Subject: Robot vacuum cleaner that also mops

Hello,

We sell floor care to households with pets and mixed floors, and we need a robot vacuum cleaner that sweeps, vacuums and mops in one run. We plan for 200,000 a year. Without the dock, it should cost us no more than 80 euro to make.

It has to pass under furniture that stands 110 mm off the floor, and turn round between chair legs 400 mm apart. It must cross bevelled door sills of 15 mm and drive at 0.25 m/s or more. It cleans room by room from its own map, also in the dark. Owners carry it upstairs, so keep it under 3.1 kg empty.

It is rated at 14.4 V and 75 W. We want 90 minutes on the quiet setting and at least 4,500 Pa at the fan. It carries 0.3 kg of dust and water, with room for at least 200 ml of each. Hair must come out of anything that turns on the floor without tools. It must stop at stairs, and switch its drives off when it is lifted. It has to pass IEC 60335-2-2.

It backs into our existing dock, which sends a 38 kHz infrared signal. The dock's two 20 V contacts press on the robot's rear, 62.5 mm above the floor and 88 mm apart. Its suction mouth, 18 by 47 mm with the long side across, meets the underside on the centre line, 129 mm ahead of the robot's rearmost point.

We are a plastics moulder with an assembly hall, and buy everything else. We have no unscrewing moulds, so we can't mould threads. Assembly is by hand, with power screwdrivers.

Please send us a layout with your reasons, and tell us plainly where it falls short.

Kind regards,
Product management, floor care

# The design

**What the house asks of it**

Loaded, the robot weighs 2.75 + 0.3 = 3.05 kg, or 30 N. Four cases size it: dragging a wet mop, climbing a sill, hitting furniture, and being lifted.

**Round, with the axle in the middle**

| Choice | Taken | Weighed against it | Why that loses |
|---|---|---|---|
| Outline | circle, 320 mm | square front, 320 mm wide | its corners sweep 2 × √(160² + 160²) = 453 mm; the chair legs leave 400 |
| Mapping | turning laser, 96 mm high | camera in the 79.5 mm deck | it needs light, and 110 mm of height is allowed |
| Wheel drive | small brushed motor, 53.7:1 | motor in the hub | it must give 0.4 N m itself, against 0.4 / 53.7 = 7.5 mN m; the magnets and copper don't suit 80 euro |
| Dust and water | one drawer at the rear | bin from above, separate tank | a second opening, latch and set of seals |
| Main brush | on a hinged deck | fixed height | it leaves the floor over hollows and lifts the robot on rugs |

With the axle through the centre, the body turns within its own circle. The side brush reaches 196 mm from the centre, so its bristles sweep 392 mm.

**Wheels that follow a sill**

The tyres have a radius of 33.5 mm. Each wheel sits on an arm 51.9 mm long, with its motor on the pivot axis, so the motor hardly moves with the arm. The arm swings 2° up and 32° down, which drops the wheel 26 mm.

A 14 N spring pulls a horn 29.3 mm above the pivot: 14 × 29.3 / 51.5 = 8 N on each tyre. The caster, brush and mop carry the rest.

- Speed: 4,400 / 53.7 = 82 rpm, or 0.29 m/s.
- Rated push: 2 × 0.15 / 0.0335 = 9 N. With friction of 0.5, a full tank's 5 N on the mop costs 2.5 N.
- Peak push: 2 × 0.4 / 0.0335 = 24 N. At a friction of 0.8 the tyres grip with 13 N, so they slip first. The motor bridges limit the current to 0.43 A.
- Last gear mesh: 0.4 / 0.0168 = 24 N. A 6800 ball bearing carries the wheel, and a plain bore in the arm's lid steadies its shaft.

**A brush that floats and still seals**

The roller is 38 mm across and 149.5 mm long. Its deck hinges 35.5 mm ahead of the roller's axis, and lets it sink 1.5 mm and rise 3.7 mm. The air leaves through a face curved about that hinge, so a silicone lip on the bin stays in touch at any height.

The motor turns the roller at 9,000 / 7.18 = 1,250 rpm. Its rated 0.05 N m gives 2.6 N at the bristles. The deck presses with about 2 N, which at a friction of 0.5 needs 1 N.

The guard snaps off, and the roller then tilts on its drive square and pulls out.

The side brush pulls off by hand too, where a screw would need a driver. Four fingers on its hub spring 0.3 mm over a bead on the shaft, with about 3.3 N each. With 45° flanks and a friction of 0.3, the hub lets go at 4 × 3.3 × 1.9 = 25 N. The fingers are on the hub because that is the piece that gets replaced. Two side cores in the shaft's mould form its groove.

The side brush runs at 6,400 / 42.9 = 149 rpm. The scanner motor turns the head at 300 rpm through a 6:1 belt.

**One drawer for dust, water and charging**

The dust room ahead of the filter is 70 × 107 × 37 mm, about 270 ml. The tank has a plan of 6,300 mm² and is 43 mm high; less 27 ml for the latch and finger pockets, it holds about 245 ml.

The drawer fills the rear wall where the dock's contacts press. The contacts therefore sit in the drawer and pass their current up through spring pins in the cover. That costs a second pair of contacts, but leaves the drawer in one piece.

Clean air crosses to the fan through a 5 mm foam gasket, which the closed drawer squeezes by about 1.4 mm.

**Bumping, stairs and lifting**

The bumper moves 4 mm against two leaf springs and works two switches. Six cliff sensors watch the front, the sides and the floor behind the wheels. Lifted, the wheel arms drop and press a switch each, and the processor turns the drives off.

Without the rear pair, the robot could back off a landing and hit someone below. The two sit beside the drawer, not under it, so the tank keeps its size. They look down 59 mm behind the axle:

- Braking: the motor bridges drive the wheels against the motion. Their 24 N exceeds the tyres' grip, which at a friction of 0.5 is 2 × 8 × 0.5 = 8 N, or 8 / 3.05 = 2.6 m/s².
- Way to a stop: 0.29 × 0.1 s = 29 mm to react, and 0.29² / (2 × 2.6) = 16 mm to brake, 45 mm in all.
- Balance with a full tank: the caster carries 30 - 16 - 5 - 2 = 7 N, 112 mm ahead of the axle. That outweighs the mop's 5 N, at most 134 mm behind it, so the tail doesn't tip over the edge once the robot stands. While it brakes, the margin of 7 × 112 - 5 × 134 = 114 N mm bears the 8 N only up to 114 / 8 = 14 mm above the floor. The centre of mass lies higher, so the tail may dip for a moment. The robot must therefore back more slowly and brake more gently; how much has to be worked out from the height of its centre of mass before release, and this is to be tested.

**Materials and processes at 200,000 a year**

Even at a minute a shot, one cavity makes a year's covers in 3,300 hours. Moulding suits every plastic piece. Thread-forming screws need only plain cored holes, so no mould has to unscrew.

| Pieces | Material | Process, and what it asks |
|---|---|---|
| Chassis, cover, bumper, hoods, deck, guard, bin lid | ABS | injection moulding; mostly 1.8 to 3 mm walls, with draft |
| Wheel arms, roller gear case | PA6-GF30 | injection moulding; they hold warm motors and gear centres |
| Wheel and roller gears | acetal running on PA6 | injection moulding, gated near the hub |
| Bin halves, windows, turret cap | PC | injection moulding; the bin is welded at its seam |
| Caster body, floor rollers, brush hub | PA6 | injection moulding |
| Side brush case, bin latch, hinge and idle caps | acetal | injection moulding; other pieces slide on them |
| Tyres | TPE | moulded over the ABS wheels |
| Board shield, inlet flap | PP | injection moulding |
| Seals, plug, keys; roller blades | silicone; natural rubber | pressed; small beads strip out |
| Gaskets, guard lip, shaft seal | foam, rubber, felt | die-cut |
| Bumper springs; charging contacts | 301 spring steel; brass C260 | stamped and bent |
| Caster stem | steel C10C | cold-headed, zinc plated |
| Wheel springs; latch spring | spring steel; stainless 304 | coiled |

**Bought in**

We buy the motors, bearings, blower, pump, scanner head, sensors, filter, mop pad, magnets, pins and screws. The circuit boards and the pieces of metal, rubber, silicone, foam and felt are made outside to our drawings. The battery has four 18650 cells: 14.4 V × 3.2 Ah = 46 Wh.

**Wires and water**

One main board lies above the battery, with 24 sockets round its edges. The battery, charging, fan, key and scanner plugs fit no other socket. Leads to the top cover have enough slack to be plugged in with the cover held 80 mm up. A short hose joins the pump to a channel welded over four outlets above the mop.

**Building and opening it**

1. Wheel arms, roller unit, drawer and top cover are built aside.
2. Arms, hoods and roller unit drop into the chassis from above, then gearbox, fan and pump.
3. The bay roof and main board follow. The cover closes on them with seven screws from below.
4. The bumper, battery, roller, guard, side brush and mop go on last.

The battery changes from below, behind four screws.

**Check against the brief**

| Target | Verdict |
|---|---|
| Under 110 mm | met: 96 mm |
| Sweeps, vacuums and mops mixed floors in one run | missed where there are rugs: with the mop on, it must keep off them |
| Turn within 400 mm | met: body 320 mm, bristles 392 mm |
| Under 3.1 kg empty | met on the mass budget: 2.75 kg |
| 15 mm bevelled sills | to be tested; the bumper clears 18 mm and its screw heads 17 mm, but the caster's collar hangs to 14.5 mm, so a square edge would strike |
| 0.25 m/s | met: 0.29 m/s at rated motor speed |
| Maps in the dark | to be tested; the laser needs no light |
| 14.4 V, 75 W | met: the supply is rated at 5.2 A × 14.4 V = 75 W |
| 90 minutes, quiet | to be tested; the mean draw must stay under 46 / 1.5 = 31 W |
| 4,500 Pa at the fan | met by the blower's rating, 5,000 Pa |
| 200 ml each, 0.3 kg | met: about 270 ml of dust room, 245 ml of water |
| Hair out without tools | met for the main roller and the side brush; missed for the caster, tail roller and wheels. Before release, the two small rollers need snap-in axles, the caster a stem that pulls out by hand, and the wheels a catch that opens by hand. Only 1.2 mm of plastic lies under the caster's axle and 1.3 mm under the tail roller's, so how their seats can spring open has to be worked out, and so has the stem's catch. The wheels slide off inward, where the main roller's unit stands, so the roller must become shorter; by how much has to be worked out |
| Stops at stairs | missed forwards at full speed; to be tested in reverse. Backing at full speed, it would need 45 of the 59 mm between the rear sensors and the axle, but it must back more slowly to keep its tail up. Forwards, the same 45 mm stops the wheels 127 - 45 = 82 mm short of the edge, but the front sensors look down only 15 mm ahead of the caster, so it runs over. The caster must sit at least 45 - 15 = 30 mm further back, where the battery and main board are now; how they make room has to be worked out |
| Drives off when lifted | to be tested |
| IEC 60335-2-2 | to be tested; a fuse, the pack's protection board and its thermistor serve it |
| Dock | contacts met: 62.5 mm up and 88 mm apart; mouth met: an opening of 17.3 × 46.3 mm, centred 129 mm ahead of the rearmost point; homing and emptying to be tested |
| 200,000 a year, no moulded threads, hand assembly | met by the choice of processes |
| 80 euro | not costed; brushed motors, moulded gears and the single drawer serve it |

The model doesn't have the changes named in this table yet: it still has the longer main roller and the caster too far forward, and it lacks the snap-in axles, the pull-out caster stem and the wheel catches.

One more miss stays open. The mop can't lift, so the map must keep a wet pad off rugs, and a mopping run leaves them unvacuumed. The mop plate needs a lift, which isn't in the model, unless a second run without the mop would do for you; please tell us.

One trade-off remains. A full tank moves the centre of mass rearward, so the mop then carries about 5 N instead of 2.5. With the mop off, the tail sinks 1.2 mm onto a small roller.

design.py (build123d, millimetres) builds the pieces and their assembly, and ends with product, the parts list, where each made piece names the folder of its shop programs. Its other words: bodies: what moves as one, the first standing still; joins: how the copies of a body hold; joints: a tree, each at 0 in the pose drawn; after: joints that move first; stops: copies that meet at the end of a range; couples: gears, screws, belts and cables; rolls: how it runs on the floor; springs: their two ends; cables: drawn only; order: each copy with the way it comes from, and how far; show: about six seconds of the product at work; comes_out: pulls right out; along: threaded on before the wire is fixed; bends: pressed aside as the other moves; yearly: how many are made in a year; spec: the ratings, loads, sizes and flows of such a product; turn: leaves its place by turning; drives: what moves each axis; tools: tool points with their payload. Part 1 of 4:

FILE: design.py
"""Robot vacuum and mop. It drives toward -x; its left side is -y."""

import math
from functools import cache

from build123d import *


LEFT, RIGHT = -1, 1
SIDES = (LEFT, RIGHT)


def polar(r, angle, at=(0, 0)):
    return (at[0] + r * math.cos(math.radians(angle)), at[1] + r * math.sin(math.radians(angle)))


def ahead(r, bearing):
    """A point on the floor plan, so many degrees to the right of straight ahead."""
    return polar(r, 180 - bearing)


def both(*points):
    """Each point on the left and on the right."""
    return [(x, side * y) for x, y in points for side in SIDES]


# ---- Mouldings and screws
PLATE, SHELL, WALL, RIB = 3, 2.5, 1.8, 1.4
DRAFT, DEEP_DRAFT, SEAT_DRAFT = 1.0, 0.6, 0.5
SCREW = dict(boss=5.2, pilot=2.05, clear=2.9)  # thread-forming 2.6
SMALL = dict(boss=4.4, pilot=1.75, clear=2.5)  # thread-forming 2.2
TINY = dict(boss=4.4, pilot=1.6, clear=2.06)  # thread-forming 2.0, through a microswitch
LEAD_IN = 0.3

# ---- Body
OVERALL_R, OVERALL_H = 160, 96
BELLY_Z, BELLY_R, SKID_Z = 10, 120, 4.4
RAMP_Z, RAMP_R = 17.5, 139
RIM_Z, RIM_R = 20.3, 156.3
FLOOR_Z, RIM_TOP = BELLY_Z + PLATE, RIM_Z + SHELL
HULL_R, HULL_TOP = 146.5, 37  # the wall behind the bumper, and its seam
DECK_Z, DECK_R = 79.5, 138.5
CEILING_Z, LEDGE_Z = DECK_Z - PLATE, 77.2
SKIRT_X, SKIRT_Z, SKIRT_R, SKIRT_TOP_R, EDGE_R, SKIRT_EDGE_R = 30, 21.5, 159, 157.5, 4.5, 2
TOWERS = both((-112.5, 68.5), (28, 74), (38, 143)) + [(72, 104)]
TOWER_Z = 68
VENT_COLUMNS = ((44.5, 70.5), (74, 97.5))
VENT_Z, VENT_PITCH, VENT_H, VENT_ROWS = 34.5, 4.6, 1.9, 8
PORTAL_Y, PORTAL_Z = 110, 71.5  # the bin's opening
KEYS_X, KEYS_L, KEYS_W, KEY_Y = -115.5, 15, 37, 10.5
KEY_BOARD_Z, KEY_SCREWS = 69.4, both((KEYS_X, 23.5))
PCB_T = 1.6

# ---- Bumper
BUMPER_Z, BUMPER_TOP, BUMPER_END, BUMPER_TRAVEL = 18, 80, 23, 4
BUMPER_R, BUMPER_TOP_R, FLANGE_R, BUMPER_CORNER = 157.9, 155.1, 143, 2
LIP_TOP, LIP_END, STRIP_TOP, STRIP_R = 25.5, 15, 20, 143.2
STRIP_SCREWS = [ahead(152.9, side * b) for b in (10, 47, 80) for side in SIDES]
STRIP_BOSS_Z, GUIDE_X, GUIDE_W, STOP_TAB, STOP_Y = 27, -146, 5, (1.5, 6.5, 148.8, 154.6), 152.4
BUMPER_YAW = round(math.degrees(BUMPER_TRAVEL / 2 / STOP_Y), 2)  # one end at rest, and the other right back
FRONT_WINDOW = dict(bearing=0, seen_from=0, root=150, box=(-26.5, 26.5, 37.5, 65.5), r=6.5)
SIDE_WINDOW = dict(bearing=55.5, seen_from=90, root=114, box=(76.8, 100, 35, 67.5), r=4)
LEAF_BEARING, LEAF_R, LEAF_BOSS_R = 29, 147.3, 141
LEAF_T, LEAF_Z, LEAF_H, LEAF_ROOT, LEAF_WING, LEAF_SET = 0.3, 28, 6, 6, 34, 4
LEAF_TAB, LEAF_FOOT, LEAF_BEND_R, LEAF_FREE = 8, 137.5, 1.2, 3
SWITCH_BEARING, SWITCH_R, SWITCH_H, PERCH_PITCH, PERCH_PEG = 19, 146.1, 5.8, 6.5, 1.85  # pegs place switches and sensors, and a screw holds each
SENSOR_BEARINGS, SENSOR_R, SENSOR_EAR = (FRONT_WINDOW["bearing"], SIDE_WINDOW["bearing"]), 145.3, 10.5
REAR_EYE_X, REAR_EYE_Y, REAR_EYE_Z, REAR_EYE_BOX = 151.4, 17, 73.2, (-5.4, 0, -3.5, 3.5)  # two receivers steer it backward onto the dock

# ---- Gears: module, pinion, wheel. Teeth and pins are greased for life with a PAO grease for plastics
FIRST, SECOND, THIRD = (0.5, 12, 42), (0.6, 12, 46), (0.7, 12, 48)
ROLLER_FIRST, ROLLER_SECOND = (0.6, 13, 50), (0.8, 15, 28)
SHIFT, BACKLASH = 0.3, 0.08  # in modules
WHEEL_W, CLUSTER_W, PINION_W, PIN_D, PIN_BORE = 3.5, 7.9, 4, 2, 1.98
PIN_Z, PIN_L, GEARS_Z, CASE_H, LID_T = 0.9, 12, 2.3, 10.7, 1.6  # from the motor's face
BEARING_BORE, BEARING_D, BEARING_W, BEARING_Z, BEARING_LIP = 10, 19, 5, -4.6, 1  # 6800


def centres(stage):
    return stage[0] * (stage[1] + stage[2]) / 2


def ratio(*stages):
    return math.prod(s[2] / s[1] for s in stages)


# ---- Drive wheels
TYRE_R, TYRE_W, TRACK, LUGS = 33.5, 17, 206, 16
RIM_OUT_R, TREAD_R = 26.2, 31.3
# The wheels ride on their springs, clear of both stops, with 8 N each. The rest of the weight lies on the caster and on the mop
# (2.5 N with an empty tank, 5 N with a full one), or on the tail roller when the mop is off
ARM_Y, PIVOT_Z, ARM_SWING, ARM_RISE = 112.3, 40, 32, 2
ARM_AXES = (centres(FIRST), centres(FIRST) + centres(SECOND))
ARM_L = ARM_AXES[1] + centres(THIRD)
ARM_DIP = math.degrees(math.asin((PIVOT_Z - TYRE_R) / ARM_L))
PIVOT_X = -ARM_L * math.cos(math.radians(ARM_DIP))
AXLE_TOP = PIVOT_Z - ARM_L * math.sin(math.radians(ARM_DIP - ARM_RISE))
ARM_ENDS = (14, 20)
ARM_SCREWS = both((20, 14)) + [(ARM_L + 20.6, 0)]
SLEEVE_R, SLEEVE_L, TRUNNION_D = 13.6, 22, 8
HORN_L, HORN_W, HORN_T = 30.5, 7, 3
HUB_HEX, HUB_Z = 8, -12.9
WELL = (-67.6, 37.5, 91.3, 128.9)
HOOD_Z, HOOD_SCREWS = 57.5, ((26, 87), (20, 133), (-36, 133))
SPRING_Y = ARM_Y + CASE_H - HORN_T / 2
HORN_TIP = polar(HORN_L, 90 + ARM_SWING / 2, (PIVOT_X, PIVOT_Z))
ANCHOR_X, SPRING_D, SPRING_WIRE = 24, 7, 0.8
SPRING_X, SPRING_END = HORN_TIP[0], ANCHOR_X + 5.2  # over the hooks, in the horn's eye and behind the hood's post
SPRING_L = SPRING_END - SPRING_X
DROP_SWITCH = (-37.6, 111.5)
DROP_SCREW, DROP_PEG = ((DROP_SWITCH[0], DROP_SWITCH[1] + side * PERCH_PITCH / 2) for side in SIDES)

# ---- Caster
CASTER_X, CASTER_R, CASTER_TRAIL = -119, 20, 7
CASTER_ROLL_R, CASTER_ROLL_W = 8.5, 21
BOWL_Z, BOWL_R, BOWL_BRIM = 5.8, 15.3, 16.5
CASTER_TOP, STEM_BOSS_Z, STEM_D, THRUST_D = 25, 41, 4, 5.8  # a long bore and a narrow thrust ring let it swivel dry
STEM_Z, STEM_HEAD_D, STEM_HEAD_H, STEM_END, CLIP_GROOVE = 19.2, 7, 1.2, STEM_BOSS_Z + 2.2, 3.2
CASTER_AXLE_L, COLLAR_R, COLLAR_Z = 28, 23.5, 14.5

# ---- Tail roller
TAIL_X, TAIL_R, TAIL_W, TAIL_CLEAR, TAIL_AXLE_L = 132, 5.5, 12, 1.2, 18  # it clears the floor so far while the mop is on
TAIL_Z, TAIL_CHEEK, TAIL_SKID = TAIL_R + TAIL_CLEAR, 2.6, (TAIL_X - 20, TAIL_X + 6)

# ---- Main roller
ROLLER_X, ROLLER_R, ROLLER_Y0, ROLLER_Y1 = -15, 19, -68.5, 81
CORE_R, GROOVE_R, CHEVRON = 10, 8.3, 4
DECK_IN_R, DECK_BOTTOM, DECK_PARTING, DECK_Y0, DECK_Y1 = 19.8, 7, 15, -76.4, 85
# The deck's 2 N lie on the brush and bend it; it can sink 1.5 mm below the floor line, and rise 3.7 mm
HINGE_X, HINGE_Y, HINGE_D, HINGE_ARM_W, DECK_FLOAT, DECK_SINK = -50.5, 58.2, 4, 3.4, 6, 2.5
HINGE_SCREWS, SADDLE_Z = both((-45, HINGE_Y)), 17.2
DECK_RESTS, REST_X, GUARD_HOOKS = (-66, 72), 15.5, (-44, 44)
REST_Z = DECK_PARTING - (REST_X - HINGE_X) * math.sin(math.radians(DECK_SINK))
MOUTH_X, SILL_RIBS, SILL_RIB_W = 26.2, (-80, -40, 0, 40, 80), 3.2  # ramps ahead of the guard lift it over a sill
THROAT_X, THROAT_Y, THROAT_Z0, THROAT_Z1 = -7, 28, 30, 40
FACE_R, FACE_Y, FACE_TOP = 62, 32.3, 50.1  # the throat opens in a face that is curved about the hinge
ROLLER_CASE_Y = -76.6
ROLLER_AXES = (centres(ROLLER_SECOND), centres(ROLLER_SECOND) + centres(ROLLER_FIRST))
ROLLER_CASE_SCREWS = both((30.5, 14.6)) + [(2, 15.6)]
ROLLER_LUG_X, ROLLER_LUG_Y, ROLLER_LUG_Z = 18.6, -71.8, 38
DRIVE_SQUARE, DRIVE_R, DRIVE_HOLE, DRIVE_FLARE, DRIVE_LAND = 7.6, 1.2, 8.4, 2.6, 4.4  # the square centres itself under torque
DRIVE_END, ROLLER_TILT = ROLLER_Y0 + DRIVE_FLARE + DRIVE_LAND, 10.5  # the roller tilts so far on the square to come out

# ---- Side brush
BRUSH, BRUSH_R, BRUSH_ARMS, BRUSH_TURN, DISH_Z = (-86, 95), 68, 3, -72, 17.2
DISHES = both(BRUSH)  # the left one has no brush, and holds the speaker's slots
BRUSH_SECOND = polar(centres(FIRST), 228)  # gear centres from the brush
BRUSH_FIRST = polar(centres(FIRST), -32, BRUSH_SECOND)
BRUSH_MOTOR = polar(centres(FIRST), 101.5, BRUSH_FIRST)
BRUSH_EARS = ((13.5, 10), (-17, -24.5), (18, -24))
BRUSH_PIN_Z, BRUSH_CASE_Z, BRUSH_GEAR_Z, BRUSH_STEP, BRUSH_LID_Z = 21.9, 23, 25, 4, 37.2
BRUSH_HUB_Z, BRUSH_HEX, BRUSH_SHAFT, BRUSH_PIN_L = 16.8, 5, 6, 16

# ---- Scanner
SCANNER_X, CAP_R, SLOT_Z0, SLOT_Z1, POST_W, POST_T = -60, 33.3, 80.3, 88.7, 4, 3.2
HEAD_R, LENS_Y, LENS_Z = 29, 17.3, 84.5
SCANNER_EARS = [polar(42, a) for a in (0, 120, 240)]
SCANNER_Z, CAP_FOOT_Z, SCANNER_FOOT, SCANNER_MOTOR = 63, 70, 2.8, polar(45, 55)
BELT_Z, BELT_D, HEAD_PITCH_R, PULLEY_PITCH_R = 68, 1.5, 27.6, 4.6

# ---- Bin and tank
BIN_X, BIN_Y, WING_X, WING_Y, BIN_R, BIN_WALL = 16, 56, 105, 109.4, 157.9, 2.4
BIN_Z, BIN_SEAM, NOSE_Z, BIN_TOP, TONGUE = 23, 55, 65, 71, 1.2
BIN_STEP_Z, BIN_STEP = 63.3, 0.4
GRIP_X, GRIP_Y, GRIP_H = 141, 18, 12  # two fingers hook in from below, against the thumb on the latch
TANK_X, TANK_Y, FILTER_X0, FILTER_X1, FILTER_SEAT, FILTER_Y = 116, 22, 88, 98.5, 100.4, 49.6
LID_HINGE, LID_Y, LID_Z, LID_OPEN = (28, 68.2), 52.8, 66, 196
DUST_OPENING, MAGNETS, MAGNET_D, MAGNET_H = (35.5, 85.9, -45.9, 45.9), both((81.5, 41.5)), 6, 3
INLET, OUTLET = (-29.5, 29.5, 27.2, 46), (-100, -74, 27.5, 38.5)
VALVE_Y, VALVE_Z, FILLER = 80, 30, (126, 68)
DUMP_PORT, FLAP, FLAP_STUDS = (25, 36, -20, 20), (23, 47, -23, 23), [(40.5, y) for y in (-16, 0, 16)]
FLAP_T, FLAP_PRELOAD = 2.4, 0.9
INLET_FLAP_T, INLET_FLAP_Y, INLET_FLAP_Z, INLET_OPEN = 1.2, 30.8, 27.9, 90
SEAL_BACK = BIN_X + BIN_WALL + 1.8
INLET_HINGE = (SEAL_BACK + INLET_FLAP_T / 2, 50)
LATCH_BAY = (141, 52, 58.2)  # front, half width and floor of the dry pocket
LATCH_Y, LATCH_TRAVEL, LATCH_SPRING_X, LATCH_BACK, LATCH_PLAY, BUTTON_X = 17, 3, 147, 154.2, 0.1, 159.6
CONTACT_BEARING, CONTACT_Z, CONTACT_SEAT = 16.3, 62.5, 156.7
CONTACT_L, CONTACT_H, CONTACT_T, CONTACT_LEG, CONTACT_LEG_W = 26, 6.4, 0.4, 6, 6
CONTACT_STUDS, SPRING_PIN_L, PIN_TAIL, PIN_TAIL_Z = both((146.5, 29)), 6.2, 6.5, 75.4  # the pins stand 1 mm shorter than free
BIN_STOPS = both((BIN_X, 46)) + [(WING_X, 102)]  # the last keeps the duct's gasket from turning the bin about its latch
RAIL_Y, BIN_TRAVEL, ROOF_Z, ROOF_T = 34, 210, 71.3, 2.4

# ---- Fan, water and mop
FAN, FAN_R, FAN_Z = (70, -89), 28, 41.3
FAN_SCREWS = ((43, -65), (97, -65), (96, -110))
SNOUT = ((47, -136), (80, -121))
DUCT_MOUTH, DUCT_GASKET_T, DUCT_GASKET_W = 101.6, 5, 4.2  # the bin squeezes the foam by 1.4 mm, and by 1 mm with all its play taken up
PUMP_SCREWS, PUMP_EAR_Z, PUMP_OUTLET = ((87, 65), (60, 94.5)), 30, (87, VALVE_Y, 47.5)
PIPE_X, PIPE_Y0, PIPE_Y1, BARB_Y, BARB_Z = 47, -52, 69, 65, 26
WATER_OUTLETS = ((-46, 1.2), (-15, 1), (15, 1), (46, 1.2))  # y and bore
MOP_X, MOP_CENTRE, MOP_R, MOP_Z, PAD_T = 39.5, 22, 121, 4.5, 4
MOP_HOOKS, MOP_CATCH, MOP_MAGNET = both((62, 46), (104, 22)), 19, (68, 76)

# ---- Electrics
CELL_BAY, CELL_BAY_Z = (-95.5, -57.3, -74, 62), 34
CELL_SCREWS, CELL_LEAD = both((-102, 50), (-51, 28)), (-76, -68)
BOARD, BOARD_Z, SHIELD_Z = (-113, -50, -62, 62), 43, 57
BOARD_SCREWS, BATTERY_SOCKET = both((-91, 48), (-64, 48)), -77.5
CLIFFS = (-84, -18.5, 18.5, 84, -116, 116)  # the last two look down behind the wheels, for driving in reverse
CLIFF_R, CLIFF_EAR, CLIFF_Z, BEZEL_W, BEZEL_DEPTH = 134, 12, 25, 32, 1
SPEAKER, SPEAKER_Z = DISHES[0], 24
HALL, HALL_H, HALL_SEAT = (-4.5, 4.5, -3.5, 3.5), 2.4, 0.6
MOP_HALL, BIN_HALL = (*MOP_MAGNET, FLOOR_Z - HALL_SEAT), (MAGNETS[0][0], MAGNETS[0][1] + 2.5, ROOF_Z + ROOF_T - HALL_SEAT)  # over the mop's magnet, and over one of the lid's


# ======== Sketches

def oblong(x0, x1, y0, y1, r=0):
    return outline([(x0, y0), (x1, y0), (x1, y1), (x0, y1)], r)


def outline(points, r=0):
    """A polygon, with one corner radius or one for each corner."""
    with BuildSketch() as sketch:
        turning = sum(a[0] * b[1] - a[1] * b[0] for a, b in zip(points, [*points[1:], points[0]]))
        Polygon(*(points if turning > 0 else points[::-1]), align=None)
        radii = r if isinstance(r, tuple) else (r,) * len(points)
        for radius in sorted(set(radii) - {0}):
            fillet([sketch.vertices().sort_by_distance((*p, 0))[0] for p, q in zip(points, radii) if q == radius], radius)
    return sketch.face()


def disc(d, at=(0, 0)):
    return Face(Wire.make_circle(d / 2, Plane((*at, 0))))


def hexagon(flats):
    return outline([polar(flats / math.sqrt(3), 60 * k) for k in range(6)])


def hull(*circles):
    """A band drawn tight round circles (centre, radius), listed anticlockwise."""
    pairs = list(zip(circles, [*circles[1:], circles[0]]))
    normals = [math.degrees(math.atan2(b[1] - a[1], b[0] - a[0]) - math.acos((p - q) / math.dist(a, b))) for (a, p), (b, q) in pairs]
    edges = []
    for k, ((a, p), (b, q)) in enumerate(pairs):
        start, sweep = normals[k - 1], (normals[k] - normals[k - 1]) % 360
        edges.append(Edge.make_three_point_arc(*(polar(p, start + sweep * t, a) for t in (0, 0.5, 1))))
        edges.append(Edge.make_line(polar(p, normals[k], a), polar(q, normals[k], b)))
    return Face(Wire(edges))


def slot(a, b, width):
    return hull((a, width / 2), (b, width / 2))


def teeth(stage, big):
    """Involute outline, 20 degrees. A pinion has a tooth on +x, a wheel a gap."""
    module, count, shift = stage[0], stage[2 if big else 1], -SHIFT if big else SHIFT
    pressure, pitch = math.radians(20), module * count / 2
    base, tip, root = pitch * math.cos(pressure), pitch + module * (1 + shift), pitch - module * (1.25 - shift)
    involute = lambda a: math.tan(a) - a
    half = lambda r: math.degrees((math.pi / 2 + 2 * shift * math.tan(pressure) - BACKLASH) / count + involute(pressure) - involute(math.acos(min(base / r, 1))))
    foot, step, edges = max(base, root), 360 / count, []
    for k in range(count):
        middle = (k + big / 2) * step
        up, down = ([polar(r, middle + way * half(r)) for r in (foot, (foot + tip) / 2, tip)] for way in (-1, 1))
        edges += [Edge.make_three_point_arc(*up), Edge.make_line(up[2], down[2]), Edge.make_three_point_arc(*down[::-1])]
        gap = [polar(root, middle + half(foot)), polar(root, middle + step - half(foot))]
        if foot > root:
            gap = [down[0], *gap, polar(foot, middle + step - half(foot))]
        edges += [Edge.make_line(a, b) for a, b in zip(gap, gap[1:])]
    return Face(Wire(edges))


# ======== Features

ACROSS = Plane.XZ  # sketch in x and z; heights run toward -y
ALONG = Plane.YZ  # sketch in y and z; heights run toward +x


def facing(bearing):
    """A sketch plane (across, up) whose heights run outward at that bearing."""
    return Plane((0, 0, 0), x_dir=polar(1, 270 - bearing), z_dir=ahead(1, bearing))


def prism(sketch, z0, z1, draft=DRAFT, plane=Plane.XY):
    """The sketch at z0, extruded to z1 and narrowing by its draft."""
    rise = Vector(0, 0, abs(z1 - z0))
    solid = Solid.extrude_taper(sketch, rise, draft) if draft else Solid.extrude(sketch, rise)
    return solid.mirror(Plane.XY).moved(plane.location * Pos(0, 0, z0)) if z1 < z0 else solid.moved(plane.location * Pos(0, 0, z0))


def spun(profile, at=(0, 0), r=0):
    """A profile (radius, height) revolved about an upright axis."""
    return Solid.revolve(Plane.XZ * outline(profile, r), 360, Axis.Z).moved(Pos(*at))


def cone(d, z0, z1, at=(0, 0), draft=DRAFT):
    return spun([(0, z0), (d / 2, z0), (d / 2 - abs(z1 - z0) * math.tan(math.radians(draft)), z1), (0, z1)], at)


def pad(sketches, z0, z1, draft=DRAFT, plane=Plane.XY, mode=Mode.ADD):
    add([prism(s, z0, z1, draft, plane) for s in (sketches if isinstance(sketches, list) else [sketches])], mode=mode)


def pocket(sketches, z0, z1, draft=DRAFT, plane=Plane.XY):
    pad(sketches, z0, z1, draft, plane, Mode.SUBTRACT)


def turn(profile, points=((0, 0),), r=0, mode=Mode.ADD):
    add([spun(profile, at, r) for at in points], mode=mode)


def holes(points, d, z0, z1, plane=Plane.XY):
    pocket([disc(d, at) for at in points], z0, z1, 0, plane)


def bores(points, d, mouth, end, draft=0):
    """Holes with a lead-in at the mouth."""
    way, less = math.copysign(LEAD_IN, end - mouth), abs(end - mouth) * math.tan(math.radians(draft))
    turn([(0, mouth), (d / 2 + LEAD_IN, mouth), (d / 2, mouth + way), (d / 2 - less, end), (0, end)], points, mode=Mode.SUBTRACT)


def posts(points, d, root, top):
    """Round posts, d across at the top."""
    turn([(0, root), (d / 2 + abs(top - root) * math.tan(math.radians(DEEP_DRAFT)), root), (d / 2, top), (0, top)], points)


def bosses(points, root, top, size=SCREW, end=None):
    """Screw bosses, cored down to the wall or as far as a core pin goes."""
    posts(points, size["boss"], root, top)
    bores(points, size["pilot"], top, end or top + math.copysign(min(abs(root - top), 9 * size["pilot"]), root - top), SEAT_DRAFT)


def pegs(points, d, root, top):
    turn([(0, root), (d / 2, root), (d / 2, top - LEAD_IN), (d / 2 - LEAD_IN, top), (0, top)], points)


def grown(box, by):
    return (box[0] - by, box[1] + by, box[2] - by, box[3] + by)


def moved(points, by):
    return [(x + by[0], y + by[1]) for x, y in points]


def at_bearing(bearing, z=0, r=0):
    """Carries what is drawn facing straight ahead round to that bearing."""
    return Rot(0, 0, -bearing) * Pos(-r, 0, z)


def spot(place, x=0, y=0, z=0):
    return tuple((place * Pos(x, y, z)).position)


# ======== Chassis

def well_plan(side, inset=0):
    x0, x1, y0, y1 = grown(WELL, -inset)
    return outline([(x0, side * y0), (x1, side * y0), (x1, side * y1), (x0, side * y1)], tuple(r - inset for r in (2.4, 5, 5, 5)))


def arm_seats(side):
    """The two bearings of a wheel arm, half in the chassis and half in the hood."""
    return [prism(disc(d + 0.3, (PIVOT_X, PIVOT_Z)), -side * (y - 5), -side * (y + 5), 0, ACROSS) for d, y in ((2 * SLEEVE_R, WELL[2]), (TRUNNION_D, WELL[3]))]


def cell_cover_plan(by):
    return [oblong(*grown(CELL_BAY, 1 + by), 3 + by), *(slot((x, y), (x + math.copysign(8, -76 - x), y), 9 + 2 * by) for x, y in CELL_SCREWS)]


def cliff_place(bearing):
    """The sensor's ear points to the rear."""
    return at_bearing(bearing, CLIFF_Z, CLIFF_R) * Rot(0, 0, 0 if bearing > 0 else 180)


def switch_place(side):
    return at_bearing(side * SWITCH_BEARING, HULL_TOP, SWITCH_R)


def sensor_place(bearing):
    return at_bearing(bearing, HULL_TOP, SENSOR_R)


def underside(lift=0):
    """All that lies under the chassis, or under a level that far up in its floor."""
    belly = spun([(0, -20), (220, -20), (220, RIM_Z + lift), (RAMP_R + 0.1 - lift, RIM_Z + lift), (RAMP_R - lift, RAMP_Z + lift * 0.7), (BELLY_R, BELLY_Z + lift), (0, BELLY_Z + lift)])
    return belly + [spun([(0, 0), (31.5 + lift, 0), (22 + lift / 2, DISH_Z + lift), (0, DISH_Z + lift)], at) for at in DISHES]


def bezels(by=0):
    """Shallow recesses in the ramp, round the two front cliff sensors."""
    skin = spun([(BELLY_R, 0), (RAMP_R, 0), (RAMP_R, RAMP_Z + BEZEL_DEPTH + by), (BELLY_R, BELLY_Z + BEZEL_DEPTH + by)])
    return [skin & prism(at_bearing(b, r=CLIFF_R - 2) * oblong(*grown((-5.6, 5.6, -BEZEL_W / 2, BEZEL_W / 2), by), 4), BELLY_Z, RIM_Z) for b in CLIFFS[1:3]]


def skid(profile, y, width):
    """A rib under the belly, from its outline in x and z."""
    return prism(outline(profile), -y - width, -y + width, 0, ACROSS) & prism(oblong(-170, 170, y - width / 2, y + width / 2), RIM_Z, 0, DEEP_DRAFT)


def hall_seat(at):
    return prism(oblong(*grown(HALL, 0.15)), at[2], at[2] + 1, 0).moved(Pos(*at[:2]))


def tower_room(at, by=0):
    return cone(7.4 + 2 * by, BELLY_Z - 1, TOWER_Z - 2 + by, at, DEEP_DRAFT)


@cache
def make_chassis():
    root = BELLY_Z + 1
    with BuildPart() as chassis:
        # Floor, rear rim, and the wall behind the bumper
        turn([(0, root - 2), (HULL_R, root - 2), (HULL_R - 0.15, RIM_TOP), (RAMP_R - 2.3, RIM_TOP), (RAMP_R - 2.4, RAMP_Z + 2.3), (BELLY_R - 0.5, FLOOR_Z), (0, FLOOR_Z)])
        add(spun([(142, root), (RIM_R, root), (RIM_R, RIM_TOP), (142, RIM_TOP)]) & prism(oblong(SKIRT_X + 2.9, 170, -170, 170), 0, 30, 0))
        wall = spun([(HULL_R - 2.4, RIM_TOP), (HULL_R - 0.15, RIM_TOP), (HULL_R - 0.3, HULL_TOP), (HULL_R - 2.2, HULL_TOP)])
        add(wall & prism(oblong(-170, SKIRT_X + 2, -170, 170), RIM_Z, 40))
        turn([(0, root), (28.6, root), (23.6, DISH_Z + SHELL), (0, DISH_Z + SHELL)], DISHES)
        # The bumper's stops at both sides, and the roof of its guide in front
        front, back = STOP_TAB[0], STOP_TAB[1] + BUMPER_TRAVEL
        pad([oblong(x0, x1, *sorted((side * (HULL_R - 2), side * STOP_Y))) for x0, x1 in ((front - 6, front), (back, back + 6)) for side in SIDES], root, RIM_TOP, 0)
        pad(oblong(1 - HULL_R, CASTER_X - CASTER_R - 1.5, -GUIDE_W, GUIDE_W), RIM_Z, RIM_TOP + 2, 0)
        # Wheel wells
        pad([well_plan(side, -0.3) for side in SIDES], root, PIVOT_Z, DEEP_DRAFT)
        pad([slot(ahead(HULL_R - 2.6, side * 61.4), ahead(HULL_R - 2.6, side * 65), 2.8) for side in SIDES], root, HULL_TOP, DEEP_DRAFT)
        pocket([well_plan(side, WALL) for side in SIDES], PIVOT_Z, 0, DEEP_DRAFT)
        add([seat for side in SIDES for seat in arm_seats(side)], mode=Mode.SUBTRACT)
        pad([oblong(x - 2.9, x + 2.9, *sorted((y, y + math.copysign(5.2, math.copysign(110, y) - y)))) for x, y in both(*HOOD_SCREWS)], root, PIVOT_Z - 1, DEEP_DRAFT)
        bosses(both(*HOOD_SCREWS), root, PIVOT_Z)
        # Bin bay: bulkhead, sides and wings, with ways for throat, duct, pump and water pipe
        pad([oblong(BIN_X - 4.2, WING_X - 0.5, -BIN_Y - 2.7, BIN_Y + 2.7, 5), oblong(WING_X - 3.1, WING_X - 0.5, -113, 113)], root, ROOF_Z, DEEP_DRAFT)
        pocket(oblong(BIN_X - 2.1, WING_X + 4, -BIN_Y - 0.6, BIN_Y + 0.6, 3), ROOF_Z, FLOOR_Z, DEEP_DRAFT)
        pocket(oblong(9, 16, -FACE_Y - 4.5, FACE_Y + 4.5), ROOF_Z, FLOOR_Z, DEEP_DRAFT)
        pocket([oblong(99, 108, OUTLET[0] - 5.4, OUTLET[1] + 5.4), oblong(99, 108, VALVE_Y - 6.5, VALVE_Y + 6.5)], ROOF_Z, BIN_Z, DEEP_DRAFT)
        pocket(oblong(PIPE_X - 5.2, PIPE_X + 5.2, BIN_Y - 3, BIN_Y + 6), ROOF_Z, FLOOR_Z, DEEP_DRAFT)
        pad([oblong(x0, x1, y - 1, y + 1) for x0, x1 in ((BIN_X + 0.5, PIPE_X - 4.5), (PIPE_X + 4.5, 138)) for y in (-RAIL_Y, RAIL_Y)], root, BIN_Z)
        pad([oblong(x - 2.5, x + 0.55, y - 1, y + 1) for x, y in BIN_STOPS], root, BIN_Z + 3)
        pad([oblong(x - 0.9, x + 0.9, -BIN_Y - 1, BIN_Y + 1) for x in (55, 74, 92)], root, RIM_Z)
        pad([oblong(x - 0.9, x + 0.9, -y, y) for x, y in ((112, 80), (124, 60))] + [oblong(54.5, 138, y - 0.9, y + 0.9) for y in (-12, 12)], root, RIM_Z)
        pad([oblong(WELL[1] - 1, x, y - 0.9, y + 0.9) for x, y in ((81, 113), (82, -113))] + [oblong(x - 0.9, x + 0.9, -y, -BIN_Y - 2) for x, y in ((55, 118), (74, 117))], root, RIM_TOP - 0.5)
        for side, top, end in ((LEFT, VENT_Z - 2, WING_X - 9), (RIGHT, ROOF_Z, WING_X - 1.5)):  # rear walls; the left one ends under the vents
            wall = spun([(HULL_R - 2.4, RIM_Z), (HULL_R + 0.2, RIM_Z), (HULL_R - 0.3, top), (HULL_R - 1.9, top)])
            add(wall & prism(oblong(44.5, end, *sorted((0, side * 170))), RIM_Z, top, DEEP_DRAFT))
        pad([oblong(CELL_BAY[1] + 1, ROLLER_X - 28, y - 0.9, y + 0.9) for y in (-42, -14, 14, 42)], root, CELL_BAY_Z, DEEP_DRAFT)
        # Emptying chimney, water outlets and the mop's slots
        pad(oblong(*grown(DUMP_PORT, 5), 3), root, BIN_Z - 0.3)
        pocket(oblong(*grown(DUMP_PORT, 3.4), 1.5), BIN_Z, 0)
        pocket([disc(d, (PIPE_X, y)) for y, d in WATER_OUTLETS], 0, FLOOR_Z + 1, 0)
        pad([oblong(PIPE_X - 0.7, PIPE_X + 0.7, y - 1.5, y + 1.5) for y in (PIPE_Y0 + 3.2, PIPE_Y1 - 3.2)], root, FLOOR_Z + 1, 0)
        pad([oblong(x - 4.6, x + 4.6, *sorted((y + math.copysign(0.65, y), y + math.copysign(2.8, y)))) for x, y in MOP_HOOKS], root, MOP_CATCH, DEEP_DRAFT)
        pocket([oblong(x - 4.2, x + 4.2, *sorted((y - math.copysign(1.6, y), y + math.copysign(0.65, y)))) for x, y in MOP_HOOKS], 0, FLOOR_Z + 1, 0)
        # Battery well and caster well
        pad(cell_cover_plan(1.8), root, FLOOR_Z + 1.6, 0)
        pad(oblong(*grown(CELL_BAY, 2), 4), root, CELL_BAY_Z + 2)
        turn([(0, root), (CASTER_R + 3, root), (CASTER_R + 2.7, CASTER_TOP + 2.3), (4.1, CASTER_TOP + 2.3), (4, STEM_BOSS_Z), (0, STEM_BOSS_Z)], [(CASTER_X, 0)])
        bosses(BOARD_SCREWS, CELL_BAY_Z + 1.5, BOARD_Z)
        posts(CELL_SCREWS, SCREW["boss"], root, 21)
        pocket(cell_cover_plan(0), 0, BELLY_Z + 2, 0)
        pocket(oblong(*CELL_BAY, 2), root, CELL_BAY_Z)
        bores(CELL_SCREWS, SCREW["pilot"], BELLY_Z + 2, 19.5, SEAT_DRAFT)
        pocket(oblong(CELL_LEAD[0] - 9, CELL_LEAD[0] + 9, CELL_LEAD[1] - 5, CELL_LEAD[1] + 5, 2), CELL_BAY_Z - 1, 40, 0)
        add(cone(2 * CASTER_R + 2.2, BELLY_Z - 1, CASTER_TOP + 0.3, (CASTER_X, 0)), mode=Mode.SUBTRACT)
        pocket(oblong(-HULL_R - 1, CASTER_X - CASTER_R, -GUIDE_W / 2 - 0.15, GUIDE_W / 2 + 0.15), RIM_Z - 1, RIM_TOP + 0.2, 0)
        bores([(CASTER_X, 0)], STEM_D + 0.15, CASTER_TOP + 0.3, STEM_BOSS_Z, -SEAT_DRAFT)
        # Roller opening, hinge saddles and rests
        pocket(oblong(ROLLER_X - MOUTH_X, ROLLER_X + MOUTH_X, -90.9, 89.5, 2), 0, RIM_Z, 0)
        pad([oblong(CELL_BAY[1] + 1, x + 2.4, y - 2.3, y + 2.3) for x, y in HINGE_SCREWS], root, SADDLE_Z)
        pocket([oblong(HINGE_X - 2.15, HINGE_X + 2.15, y - 4, y + 4) for _, y in HINGE_SCREWS], DECK_PARTING - HINGE_D / 2 - 0.1, SADDLE_Z + 1, 0)
        pocket([oblong(HINGE_X - 2.6, ROLLER_X - 26, *sorted((side * (HINGE_Y - 3 - HINGE_ARM_W), side * (HINGE_Y - 2.3)))) for side in SIDES], FLOOR_Z - 1, FLOOR_Z, 0)
        bores(HINGE_SCREWS, SMALL["pilot"], SADDLE_Z, BELLY_Z + 1.3)
        pad(oblong(ROLLER_X - 29.1, ROLLER_X - 26.5, 7 - HINGE_Y, HINGE_Y - 7), root, BOARD_Z - 1, DEEP_DRAFT)  # keeps dust from the board
        pocket([oblong(ROLLER_X, REST_X + 1, y - 4, y + 4) for y in DECK_RESTS] + [oblong(ROLLER_X, BIN_X - 3, -FACE_Y - 1, FACE_Y + 1)], REST_Z, FLOOR_Z + 1, 0)
        # Seats of the side gearbox, fan, pump, sensors and speaker
        holes([BRUSH], 13, 0, RIM_TOP)
        bosses(moved(BRUSH_EARS, BRUSH), root, BRUSH_LID_Z - WALL)
        pad(oblong(FAN_SCREWS[1][0], WING_X - 2, FAN_SCREWS[1][1] - 1.2, FAN_SCREWS[1][1] + 1.2), root, FAN_Z - 4, DEEP_DRAFT)
        bosses(FAN_SCREWS, root, FAN_Z - WALL, end=RIM_TOP - 0.5)
        bosses(PUMP_SCREWS, root, PUMP_EAR_Z, end=FLOOR_Z + 1)
        add(hall_seat(MOP_HALL), mode=Mode.SUBTRACT)
        pocket([cliff_place(b) * Pos(0, 0, -CLIFF_Z) * oblong(-3.1, 3.1, -8.1, 8.1, 1) for b in CLIFFS], CLIFF_Z, 0, DEEP_DRAFT)
        bosses([spot(cliff_place(b), y=CLIFF_EAR)[:2] for b in CLIFFS], root, CLIFF_Z, SMALL, end=19.2)
        turn([(11.2, root), (13.3, root), (13.1, SPEAKER_Z), (11.5, SPEAKER_Z)], [SPEAKER])
        pocket([slot(*moved([(-half, y), (half, y)], SPEAKER), 2.4) for y, half in ((-8, 3.5), (-4, 7.5), (0, 8.5), (4, 7.5), (8, 3.5))], 0, RIM_TOP, DEEP_DRAFT)
        pad([at_bearing(side * LEAF_BEARING) * oblong(1.2 - HULL_R, 0.6 - LEAF_BOSS_R, -2.8, 2.8) for side in SIDES], root, HULL_TOP - 1, DEEP_DRAFT)
        bosses([ahead(LEAF_BOSS_R - 0.6, side * LEAF_BEARING) for side in SIDES], root, HULL_TOP, end=RIM_TOP)
        for side in SIDES:
            screw_at, peg_at = (spot(switch_place(side), y=way * PERCH_PITCH / 2)[:2] for way in SIDES)
            pad(slot(screw_at, peg_at, TINY["boss"] + 0.4), RIM_Z - 1, HULL_TOP, DEEP_DRAFT)
            bores([screw_at], TINY["pilot"], HULL_TOP, RIM_TOP + 1, SEAT_DRAFT)
            pegs([peg_at], PERCH_PEG, HULL_TOP - 0.5, HULL_TOP + 4)
        for bearing, foot in zip(SENSOR_BEARINGS, (CASTER_TOP + 1, root)):
            bosses([spot(sensor_place(bearing), SENSOR_EAR)[:2]], foot, HULL_TOP, SMALL, end=CASTER_TOP + 3)
            pegs([spot(sensor_place(bearing), y=way * PERCH_PITCH / 2)[:2] for way in SIDES], PERCH_PEG, HULL_TOP - 0.5, HULL_TOP + 4)
        # Hollow towers for the cover's screws, and webs that brace them
        pad([oblong(26, 28.4, *sorted((side * (BIN_Y + 2), side * 85))) for side in SIDES], root, PIVOT_Z - 2, DEEP_DRAFT)
        add([cone(10.4, root, TOWER_Z, at, DEEP_DRAFT) for at in TOWERS])
        add([tower_room(at) for at in TOWERS], mode=Mode.SUBTRACT)
        holes(TOWERS, SCREW["clear"], TOWER_Z - 3, TOWER_Z + 1)
        add([underside(), *bezels()], mode=Mode.SUBTRACT)
        # Under the belly: the caster's collar, ramps ahead of the roller guard, the tail roller's cheeks, and a way for fingers to the bin
        collar = spun([(CASTER_R + 1.3, COLLAR_Z), (COLLAR_R - 0.2, COLLAR_Z), (COLLAR_R - 0.1, RAMP_Z + 1), (CASTER_R + 1.15, RAMP_Z + 1)], (CASTER_X, 0))
        add(collar & spun([(CLIFF_R - 3.5, COLLAR_Z), (RAMP_R - 0.3, COLLAR_Z), (RAMP_R - 0.2, RAMP_Z + 1), (CLIFF_R - 3.5, COLLAR_Z + 0.5)]))
        nose, (x0, x1) = ROLLER_X - MOUTH_X - 0.2, TAIL_SKID
        add([skid([(CELL_BAY[1] + 1.4, BELLY_Z + 0.3), (nose - SILL_RIB_W, SKID_Z), (nose - 0.2, SKID_Z), (nose, BELLY_Z + 0.3)], y, SILL_RIB_W) for y in SILL_RIBS])
        cheek = [(x0, BELLY_Z + 0.3), (TAIL_X - 4, SKID_Z), (x1 - 1.5, SKID_Z), (x1 - 0.3, SKID_Z + 2), (x1, RAMP_Z + 0.4), (BELLY_R - 1, BELLY_Z + 0.3)]
        add([skid(cheek, side * (TAIL_W / 2 + 0.2 + TAIL_CHEEK / 2), TAIL_CHEEK) for side in SIDES])
        holes([(TAIL_X, TAIL_Z)], PIN_BORE, -TAIL_AXLE_L, TAIL_AXLE_L, ACROSS)
        pocket(oblong(GRIP_X - 0.5, 170, -GRIP_Y - 1, GRIP_Y + 1, 4), RAMP_Z, BIN_Z, 0)
    return chassis.part


@cache
def make_bay_roof():
    """Covers bin, fan and pump."""
    half = [(BIN_X - 6, BIN_Y + 5), (PIPE_X - 3, BIN_Y + 5), (PIPE_X - 3, 134), (PIPE_X + 5, 139), (80, 126), (WING_X, 106), (126, 86), (140, 58)]
    with BuildPart() as roof:
        pad(outline([(x, -y) for x, y in half] + half[::-1], 2), ROOF_Z, ROOF_Z + ROOF_T, 0)
        holes(TOWERS, 6.4, ROOF_Z, ROOF_Z + ROOF_T)
        add(hall_seat(BIN_HALL), mode=Mode.SUBTRACT)
        lips = [oblong(BIN_X + 2, WING_X - 6, *sorted((side * (BIN_Y + 2.3), side * (BIN_Y + 4.1)))) for side in SIDES]
        pad([*lips, oblong(PIPE_X - 5, PIPE_X + 5, BIN_Y + 0.7, BIN_Y + 3)], ROOF_Z, ROOF_Z - 2.8)
    return roof.part


@cache
def make_battery_cover():
    x0, x1, y0, y1 = grown(CELL_BAY, -3)
    with BuildPart() as cover:
        pad(cell_cover_plan(-0.2), BELLY_Z, BELLY_Z + 2, 0)
        pad([oblong(x - 0.7, x + 0.7, y0, y1) for x in (x0 + 6, x1 - 6)], BELLY_Z + 1, FLOOR_Z, 0)
        holes(CELL_SCREWS, SCREW["clear"], 0, 20)
        holes(CELL_SCREWS, 5.6, 0, BELLY_Z + 0.8)
    return cover.part


# ======== Top cover

def cover_form(inset=0):
    """The cover's outside, or the room that far inside it."""
    low, step = (SKIRT_Z - 5, 0.4) if inset else (SKIRT_Z, 0)
    lean, top = (SKIRT_R - SKIRT_TOP_R) / (DECK_Z - SKIRT_Z), DECK_Z - inset * PLATE / SHELL
    rear = spun([(0, low), (SKIRT_R + lean * (SKIRT_Z - low) - inset, low), (SKIRT_TOP_R - inset, top), (0, top)], r=(0, 0, EDGE_R - inset, 0))
    foot = [(0, low), (HULL_R + 0.7, low), (HULL_R + step, HULL_TOP)] if inset else [(0, HULL_TOP - 1)]
    thin = inset * 0.8
    front = [(HULL_R - 0.1 - thin, HULL_TOP if inset else HULL_TOP - 1), (HULL_R - 0.6 - thin, LEDGE_Z - inset), (DECK_R - inset, LEDGE_Z - inset), (DECK_R - 0.1 - inset, top), (0, top)]
    rear &= prism(oblong(SKIRT_X - 0.1 + inset, 200, -200, 200), 10, 90, DEEP_DRAFT)
    if not inset:
        rear = rear.fillet(SKIRT_EDGE_R, rear.faces().sort_by(Axis.X)[0].edges().sort_by(Axis.Z)[1:])
    return rear + spun(foot + front)


def cover_notches():
    """The bin's opening with the two rear receivers' notches, and the gaps in the front skirt for sensors, switches and springs."""
    def gate(bearing, half, top, r, r0, r1):
        lean = (top - 10) * math.tan(math.radians(DEEP_DRAFT))
        return prism(outline([(-half - lean, 10), (half + lean, 10), (half, top), (-half, top)], (0, 0, r, r)), r0, r1, 0, facing(bearing))
    small = [(0, 16, 62), (SIDE_WINDOW["bearing"], 8, 62), *((side * SWITCH_BEARING, 11, 46) for side in SIDES), *((side * LEAF_BEARING, 5, 41) for side in SIDES)]
    eyes = [gate(180, 2.5, REAR_EYE_Z + 1.2, 1, REAR_EYE_X + 0.3, 175).moved(Pos(0, side * REAR_EYE_Y)) for side in SIDES]
    return [gate(180, PORTAL_Y, PORTAL_Z, 3, 106, 175) + eyes, *(gate(*g, 1.5, 141, 149) for g in small)]


def vent_slots():
    rows = [VENT_Z + k * VENT_PITCH for k in range(VENT_ROWS)]
    return [prism(slot((a + VENT_H / 2, z), (b - VENT_H / 2, z), VENT_H), 112, 165, 0, ACROSS) for a, b in VENT_COLUMNS for z in rows]


def keys_plan(by):
    return oblong(*grown((KEYS_X - KEYS_L / 2, KEYS_X + KEYS_L / 2, -KEYS_W / 2, KEYS_W / 2), by), max(3 + by, 1))


@cache
def make_top_cover():
    root = CEILING_Z + 0.5
    with BuildPart() as cover:
        add(cover_form())
        add(cover_form(SHELL), mode=Mode.SUBTRACT)
        add(cover_notches() + vent_slots(), mode=Mode.SUBTRACT)
        holes([(SCANNER_X, 0)], 2 * CAP_R + 5.4, 70, 90)
        pocket(keys_plan(0), 70, 90, 0)
        # Ribs, the bin's catch and the stop of the roller deck
        ribs = [oblong(x0, x1, y - RIB / 2, y + RIB / 2) for x0, x1, y in ((6, 148, 0), *((x0, x1, side * y) for x0, x1, y in ((6, 146, 44), (36, 132, 80), (44, 108, 110)) for side in SIDES))]
        ribs += [oblong(x - RIB / 2, x + RIB / 2, *sorted((side * 44, side * y))) for x, y in ((48, 146), (84, 128), (116, 100)) for side in SIDES]
        ribs += [oblong(x - RIB / 2, x + RIB / 2, *sorted((side * y0, side * y1))) for x, y0, y1 in ((-94, 44, 94), (-72, 46, 112)) for side in SIDES]
        pad(ribs, root, ROOF_Z + ROOF_T)
        pad(oblong(LATCH_BACK + LATCH_PLAY, SKIRT_TOP_R - 1.2, -10, 10), root - 2, PORTAL_Z, 0)
        pad(oblong(-30, -8, ROLLER_CASE_Y - 10.2, ROLLER_CASE_Y - 10.2 + RIB), root, 71.4)
        bosses(TOWERS, LEDGE_Z - 2 + 2.3, TOWER_Z, end=CEILING_Z - 1)
        bosses(moved(SCANNER_EARS, (SCANNER_X, 0)), root, CAP_FOOT_Z + 2, end=DECK_Z - 1.7)
        bosses(KEY_SCREWS, root, KEY_BOARD_Z + PCB_T, SMALL)
        # Posts for the spring pins, each slit for its solder tail, and ribs that place the rear receivers
        posts(CONTACT_STUDS, 6.4, root, 73)
        bores(CONTACT_STUDS, 3, 73, BIN_TOP + SPRING_PIN_L)
        pocket([oblong(x - 5, x, y - 0.7, y + 0.7) for x, y in CONTACT_STUDS], 73, CEILING_Z)
        x0, x1, _, half = REAR_EYE_BOX
        pad([oblong(REAR_EYE_X + x0, REAR_EYE_X + x1 - 1, *sorted((side * REAR_EYE_Y + way * (half + 0.1), side * REAR_EYE_Y + way * (half + 0.1 + RIB)))) for side in SIDES for way in SIDES], root, ROOF_Z + ROOF_T)
    return cover.part


@cache
def make_button_pad():
    seat = KEY_BOARD_Z + PCB_T
    with BuildPart() as keys:
        pad(keys_plan(2), seat, CEILING_Z + 0.4, 0)
        pad(keys_plan(-0.25), CEILING_Z, DECK_Z + 0.2, 0)
        fillet(keys.edges().group_by(Axis.Z)[-1], 0.5)
        pocket(keys_plan(0.5), seat, CEILING_Z - 0.7, 0)
        pocket(keys_plan(-1.6), seat, DECK_Z - 1.8, 0)
        posts(both((KEYS_X, KEY_Y)), 3, DECK_Z - 1, seat + 1.8)
        turn([(0, DECK_Z - 0.2), (2.5, DECK_Z - 0.1), (4, DECK_Z + 0.3), (0, DECK_Z + 0.3)], both((KEYS_X, KEY_Y)), mode=Mode.SUBTRACT)
    return keys.part


KEY_BOARD = (KEYS_X - 10.5, KEYS_X + 10.5, -27.5, 27.5)


def bare_board(box, screws, d):
    with BuildPart() as board:
        pad(oblong(*box, 2), 0, PCB_T, 0)
        holes(screws, d, 0, PCB_T)
    return board.part


def make_button_board():
    return bare_board(KEY_BOARD, KEY_SCREWS, 2.7)


def make_main_board():
    return bare_board(BOARD, BOARD_SCREWS, 3.2)


@cache
def make_board_shield():
    seat = BOARD_Z + PCB_T
    with BuildPart() as shield:
        pad(oblong(*grown(BOARD, 1), 4), SHIELD_Z - 2, SHIELD_Z + 1.5)
        pocket(oblong(*grown(BOARD, -0.5), 2.5), SHIELD_Z - 2, SHIELD_Z)
        pocket(oblong(BATTERY_SOCKET - 7.5, BATTERY_SOCKET + 7.5, BOARD[2] - 2, BOARD[2] + 2), SHIELD_Z - 2, SHIELD_Z)
        posts(BOARD_SCREWS, 7.8, SHIELD_Z + 0.5, seat)
        add([cone(5.7, SHIELD_Z + 1.5, seat + 1.2, at, DEEP_DRAFT) for at in BOARD_SCREWS], mode=Mode.SUBTRACT)
        holes(BOARD_SCREWS, SCREW["clear"], seat, SHIELD_Z)
    return shield.part


# ======== Bumper

def bumper_r(z):
    return BUMPER_R + (BUMPER_TOP_R - BUMPER_R) * (z - BUMPER_Z) / (BUMPER_TOP - BUMPER_Z)


def bumper_form(inset=0, low=BUMPER_Z):
    top = BUMPER_TOP - inset
    return spun([(0, low), (bumper_r(low) - inset, low), (bumper_r(top) - inset, top), (0, top)], r=(0, 0, max(EDGE_R - inset, 0.5), 0))


def window_form(window, by, draft=0):
    return prism(oblong(*grown(window["box"], by), window["r"] + by), window["root"] - (0 if draft else 5), 200, draft, facing(window["seen_from"]))


@cache
def make_bumper():
    with BuildPart() as bumper:
        add(bumper_form())
        add(bumper_form(SHELL, 10), mode=Mode.SUBTRACT)
        add(cone(2 * FLANGE_R, 70, 90, draft=0), mode=Mode.SUBTRACT)
        pad(oblong(-200, BUMPER_END + 0.3, -200, 200), BUMPER_Z, 90, DEEP_DRAFT, mode=Mode.INTERSECT)
        fillet(bumper.edges().filter_by_position(Axis.Z, BUMPER_Z - 0.1, BUMPER_Z + 0.1).group_by(Axis.X)[-1], BUMPER_CORNER)
        add([window_form(w, 0) for w in (FRONT_WINDOW, SIDE_WINDOW)], mode=Mode.SUBTRACT)
        pocket(oblong(-200, LIP_END + 0.3, -200, 200), 0, STRIP_TOP, 0)
        pad([slot(at, (at[0] * 1.014, at[1] * 1.014), SMALL["boss"]) for at in STRIP_SCREWS], STRIP_BOSS_Z, STRIP_TOP)
        bores(STRIP_SCREWS, SMALL["pilot"], STRIP_TOP, STRIP_BOSS_Z - 0.9)
    return bumper.part

@cache
def make_bumper_strip():
    lip = bumper_r(STRIP_TOP) + 0.15
    with BuildPart() as strip:
        turn([(STRIP_R, BUMPER_Z), (OVERALL_R, BUMPER_Z), (OVERALL_R - 0.14, LIP_TOP - 0.5), (OVERALL_R - 0.6, LIP_TOP), (lip + 0.1, LIP_TOP), (lip, STRIP_TOP), (STRIP_R, STRIP_TOP)])
        pad(oblong(-200, LIP_END, -200, 200), BUMPER_Z, 30, mode=Mode.INTERSECT)
        # A key in front, on which it slides and swings, and a stop at each side
        pad(oblong(GUIDE_X - 8, -STRIP_R - 0.2, -GUIDE_W / 2, GUIDE_W / 2, 1), STRIP_TOP - 1, RIM_TOP - 0.2, 0)
        pad([oblong(*STOP_TAB[:2], *sorted((side * STOP_TAB[2], side * STOP_TAB[3]))) for side in SIDES], STRIP_TOP - 1, RIM_TOP, 0)
        holes(STRIP_SCREWS, SMALL["clear"], 0, 30)
        holes(STRIP_SCREWS, 4.6, 0, BUMPER_Z + 0.9)
    return strip.part


def pane(window):
    with BuildPart() as glass:
        add((bumper_form() - bumper_form(SHELL + 0.5, 10)) & window_form(window, -0.05, DEEP_DRAFT))
        add((bumper_form(SHELL) - bumper_form(SHELL + 1.2, 10)) & window_form(window, 1.5))
    return glass.part


def make_front_window():
    return pane(FRONT_WINDOW)


def make_side_window():
    return pane(SIDE_WINDOW)


def make_bumper_spring():
    """Two wings on a tab."""
    x, tip = -LEAF_R, polar(LEAF_WING, 90 + LEAF_SET, (-LEAF_R, LEAF_ROOT))
    face = [(tip[0], -tip[1]), (x, -LEAF_ROOT), (x, LEAF_ROOT), tip]
    top, r = HULL_TOP + LEAF_T, LEAF_BEND_R
    tab = [(x - LEAF_T, LEAF_Z + 1), (x, LEAF_Z + 1), (x, HULL_TOP), (-LEAF_FOOT, HULL_TOP), (-LEAF_FOOT, top), (x - LEAF_T, top)]
    with BuildPart() as spring:
        pad(outline(face + [(a - LEAF_T, b) for a, b in face[::-1]]), LEAF_Z, LEAF_Z + LEAF_H, 0)
        pad(outline(tab, (0, 0, r, 0, 0, r + LEAF_T)), -LEAF_TAB / 2, LEAF_TAB / 2, 0, ACROSS)
        holes([(0.6 - LEAF_BOSS_R, 0)], SCREW["clear"], 30, 40)
    return spring.part


# ======== Scanner

def cap_form(inset=0, top=OVERALL_H):
    r = lambda z: CAP_R - inset + (SLOT_Z1 - z) * math.tan(math.radians(DEEP_DRAFT))
    return spun([(0, CAP_FOOT_Z), (r(CAP_FOOT_Z), CAP_FOOT_Z), (r(top), top), (0, top)])


@cache
def make_turret_cap():
    with BuildPart() as cap:
        add(cap_form())
        fillet(cap.edges().sort_by(Axis.Z)[-1], 1)
        add(cap_form(POST_T, OVERALL_H - 2), mode=Mode.SUBTRACT)
        # Three slots leave three posts, one of them straight ahead
        corner = POST_W / 2 / math.sin(math.radians(60)) - 0.2
        pocket([Rot(0, 0, a) * outline([(corner, 0), polar(90, -60, (corner, 0)), polar(90, 60, (corner, 0))]) for a in (0, 120, 240)], CAP_FOOT_Z - 1, SLOT_Z1, DEEP_DRAFT)
        fillet([e for e in cap.edges().filter_by(GeomType.LINE) if abs(e.center().Z - SLOT_Z1) < 0.01 and e.length < POST_T + 1], 1)
        add(spun([(0, CAP_FOOT_Z), (CAP_R + 2.4, CAP_FOOT_Z), (CAP_R + 2.2, SLOT_Z0), (0, SLOT_Z0)], r=(0, 0, 0.6, 0)) - cap_form())
        add([prism(slot(at, (at[0] * 0.8, at[1] * 0.8), 8), CAP_FOOT_Z, CAP_FOOT_Z + 2, 0) - cone(2 * CAP_R + 2, 60, 80) for at in SCANNER_EARS])
        holes(SCANNER_EARS, SCREW["clear"], 60, 80)
    return cap.part


def motor_screws(at, pitch, angle=0):
    return [polar(way * pitch / 2, angle, at) for way in (-1, 1)]


@cache
def make_scanner_base():
    top, ears = SCANNER_Z + 2, SCANNER_EARS
    with BuildPart() as base:
        pad([hull((ears[0], 6), (SCANNER_MOTOR, 14), (ears[1], 6), (ears[2], 6)), disc(62)], SCANNER_Z, top, 0)
        turn([(0, top), (11.6, top), (11.6, top + 1), (10.05, top + 1), (9.99, top + 7.5), (9.6, top + 8), (0, top + 8)])  # seat of a 6804
        bores([(0, 0)], 16.1, top + 8, SCANNER_Z, SEAT_DRAFT)
        posts(ears, 8.4, top, CAP_FOOT_Z)
        add([cone(5.7, SCANNER_Z, CAP_FOOT_Z - SCANNER_FOOT, at) for at in ears], mode=Mode.SUBTRACT)
        holes(ears, SCREW["clear"], 60, 80)
        holes([SCANNER_MOTOR], 6.4, 60, 80)
        holes(motor_screws(SCANNER_MOTOR, 16, 145), 2.3, 60, 80)
    return base.part


def belt_groove(r):
    return Solid.make_torus(r, BELT_D / 2, Plane((0, 0, BELT_Z)))


def make_scanner_pulley():
    with BuildPart() as pulley:
        turn([(0, BELT_Z - 2), (PULLEY_PITCH_R - 0.05, BELT_Z - 2), (PULLEY_PITCH_R + 0.4, BELT_Z - 1.1), (PULLEY_PITCH_R - 0.05, BELT_Z), (PULLEY_PITCH_R + 0.4, BELT_Z + 1.1), (PULLEY_PITCH_R - 0.05, BELT_Z + 2), (0, BELT_Z + 2)])
        add(belt_groove(PULLEY_PITCH_R), mode=Mode.SUBTRACT)
        bores([(0, 0)], 1.96, BELT_Z - 2, BELT_Z + 2)
    return pulley.part


# ======== Gears.

def pinion(stage, bore):
    with BuildPart() as gear:
        pad(teeth(stage, False), 0, PINION_W, 0)
        bores([(0, 0)], bore - 0.04, 0, PINION_W)  # pressed on the motor's knurled shaft
    return gear.part


def cluster(driven, driving):
    with BuildPart() as gear:
        pad(teeth(driven, True), 0, WHEEL_W, 0)
        pad(teeth(driving, False), WHEEL_W, CLUSTER_W, 0)
        bores([(0, 0)], PIN_D + 0.1, CLUSTER_W, 0)
        inner, outer = driving[0] * (driving[1] / 2 + 1.3) + 0.3, driven[0] * (driven[2] / 2 - 1.55) - 1.5
        turn([(inner, WHEEL_W), (inner + 0.1, 2), (outer - 0.1, 2), (outer, WHEEL_W)], mode=Mode.SUBTRACT)
    return gear.part


def make_motor_pinion():
    return pinion(FIRST, 2)


def make_roller_pinion():
    return pinion(ROLLER_FIRST, 2.3)


def make_first_gear():
    return cluster(FIRST, SECOND)


def make_second_gear():
    return cluster(SECOND, THIRD)


def make_brush_gear():
    return cluster(FIRST, FIRST)


def make_roller_gear():
    return cluster(ROLLER_FIRST, ROLLER_SECOND)


def make_axle_gear():
    top = GEARS_Z + PINION_W
    with BuildPart() as gear:
        pad(teeth(THIRD, True), GEARS_Z, top, 0)
        turn([(6.3, top), (6.4, top - 1.8), (13.9, top - 1.8), (14, top)], mode=Mode.SUBTRACT)
        turn([(0, BEARING_Z + 0.2), (4.7, BEARING_Z + 0.2), (4.99, BEARING_Z + 0.5), (4.99, BEARING_Z + BEARING_W), (6.2, BEARING_Z + BEARING_W), (6.3, top),
              (4.9, top), (4.8, CASE_H - 0.3), (3.9, CASE_H - 0.3), (3.9, CASE_H + 1.2), (3.6, CASE_H + LID_T), (0, CASE_H + LID_T)])
        pad(hexagon(HUB_HEX - 0.1), BEARING_Z + 0.2, HUB_Z + 0.2, DEEP_DRAFT)
        add(cone(5.4, CASE_H + LID_T, BEARING_Z + 1), mode=Mode.SUBTRACT)
        bores([(0, 0)], SCREW["pilot"], HUB_Z + 0.2, 0)
    return gear.part
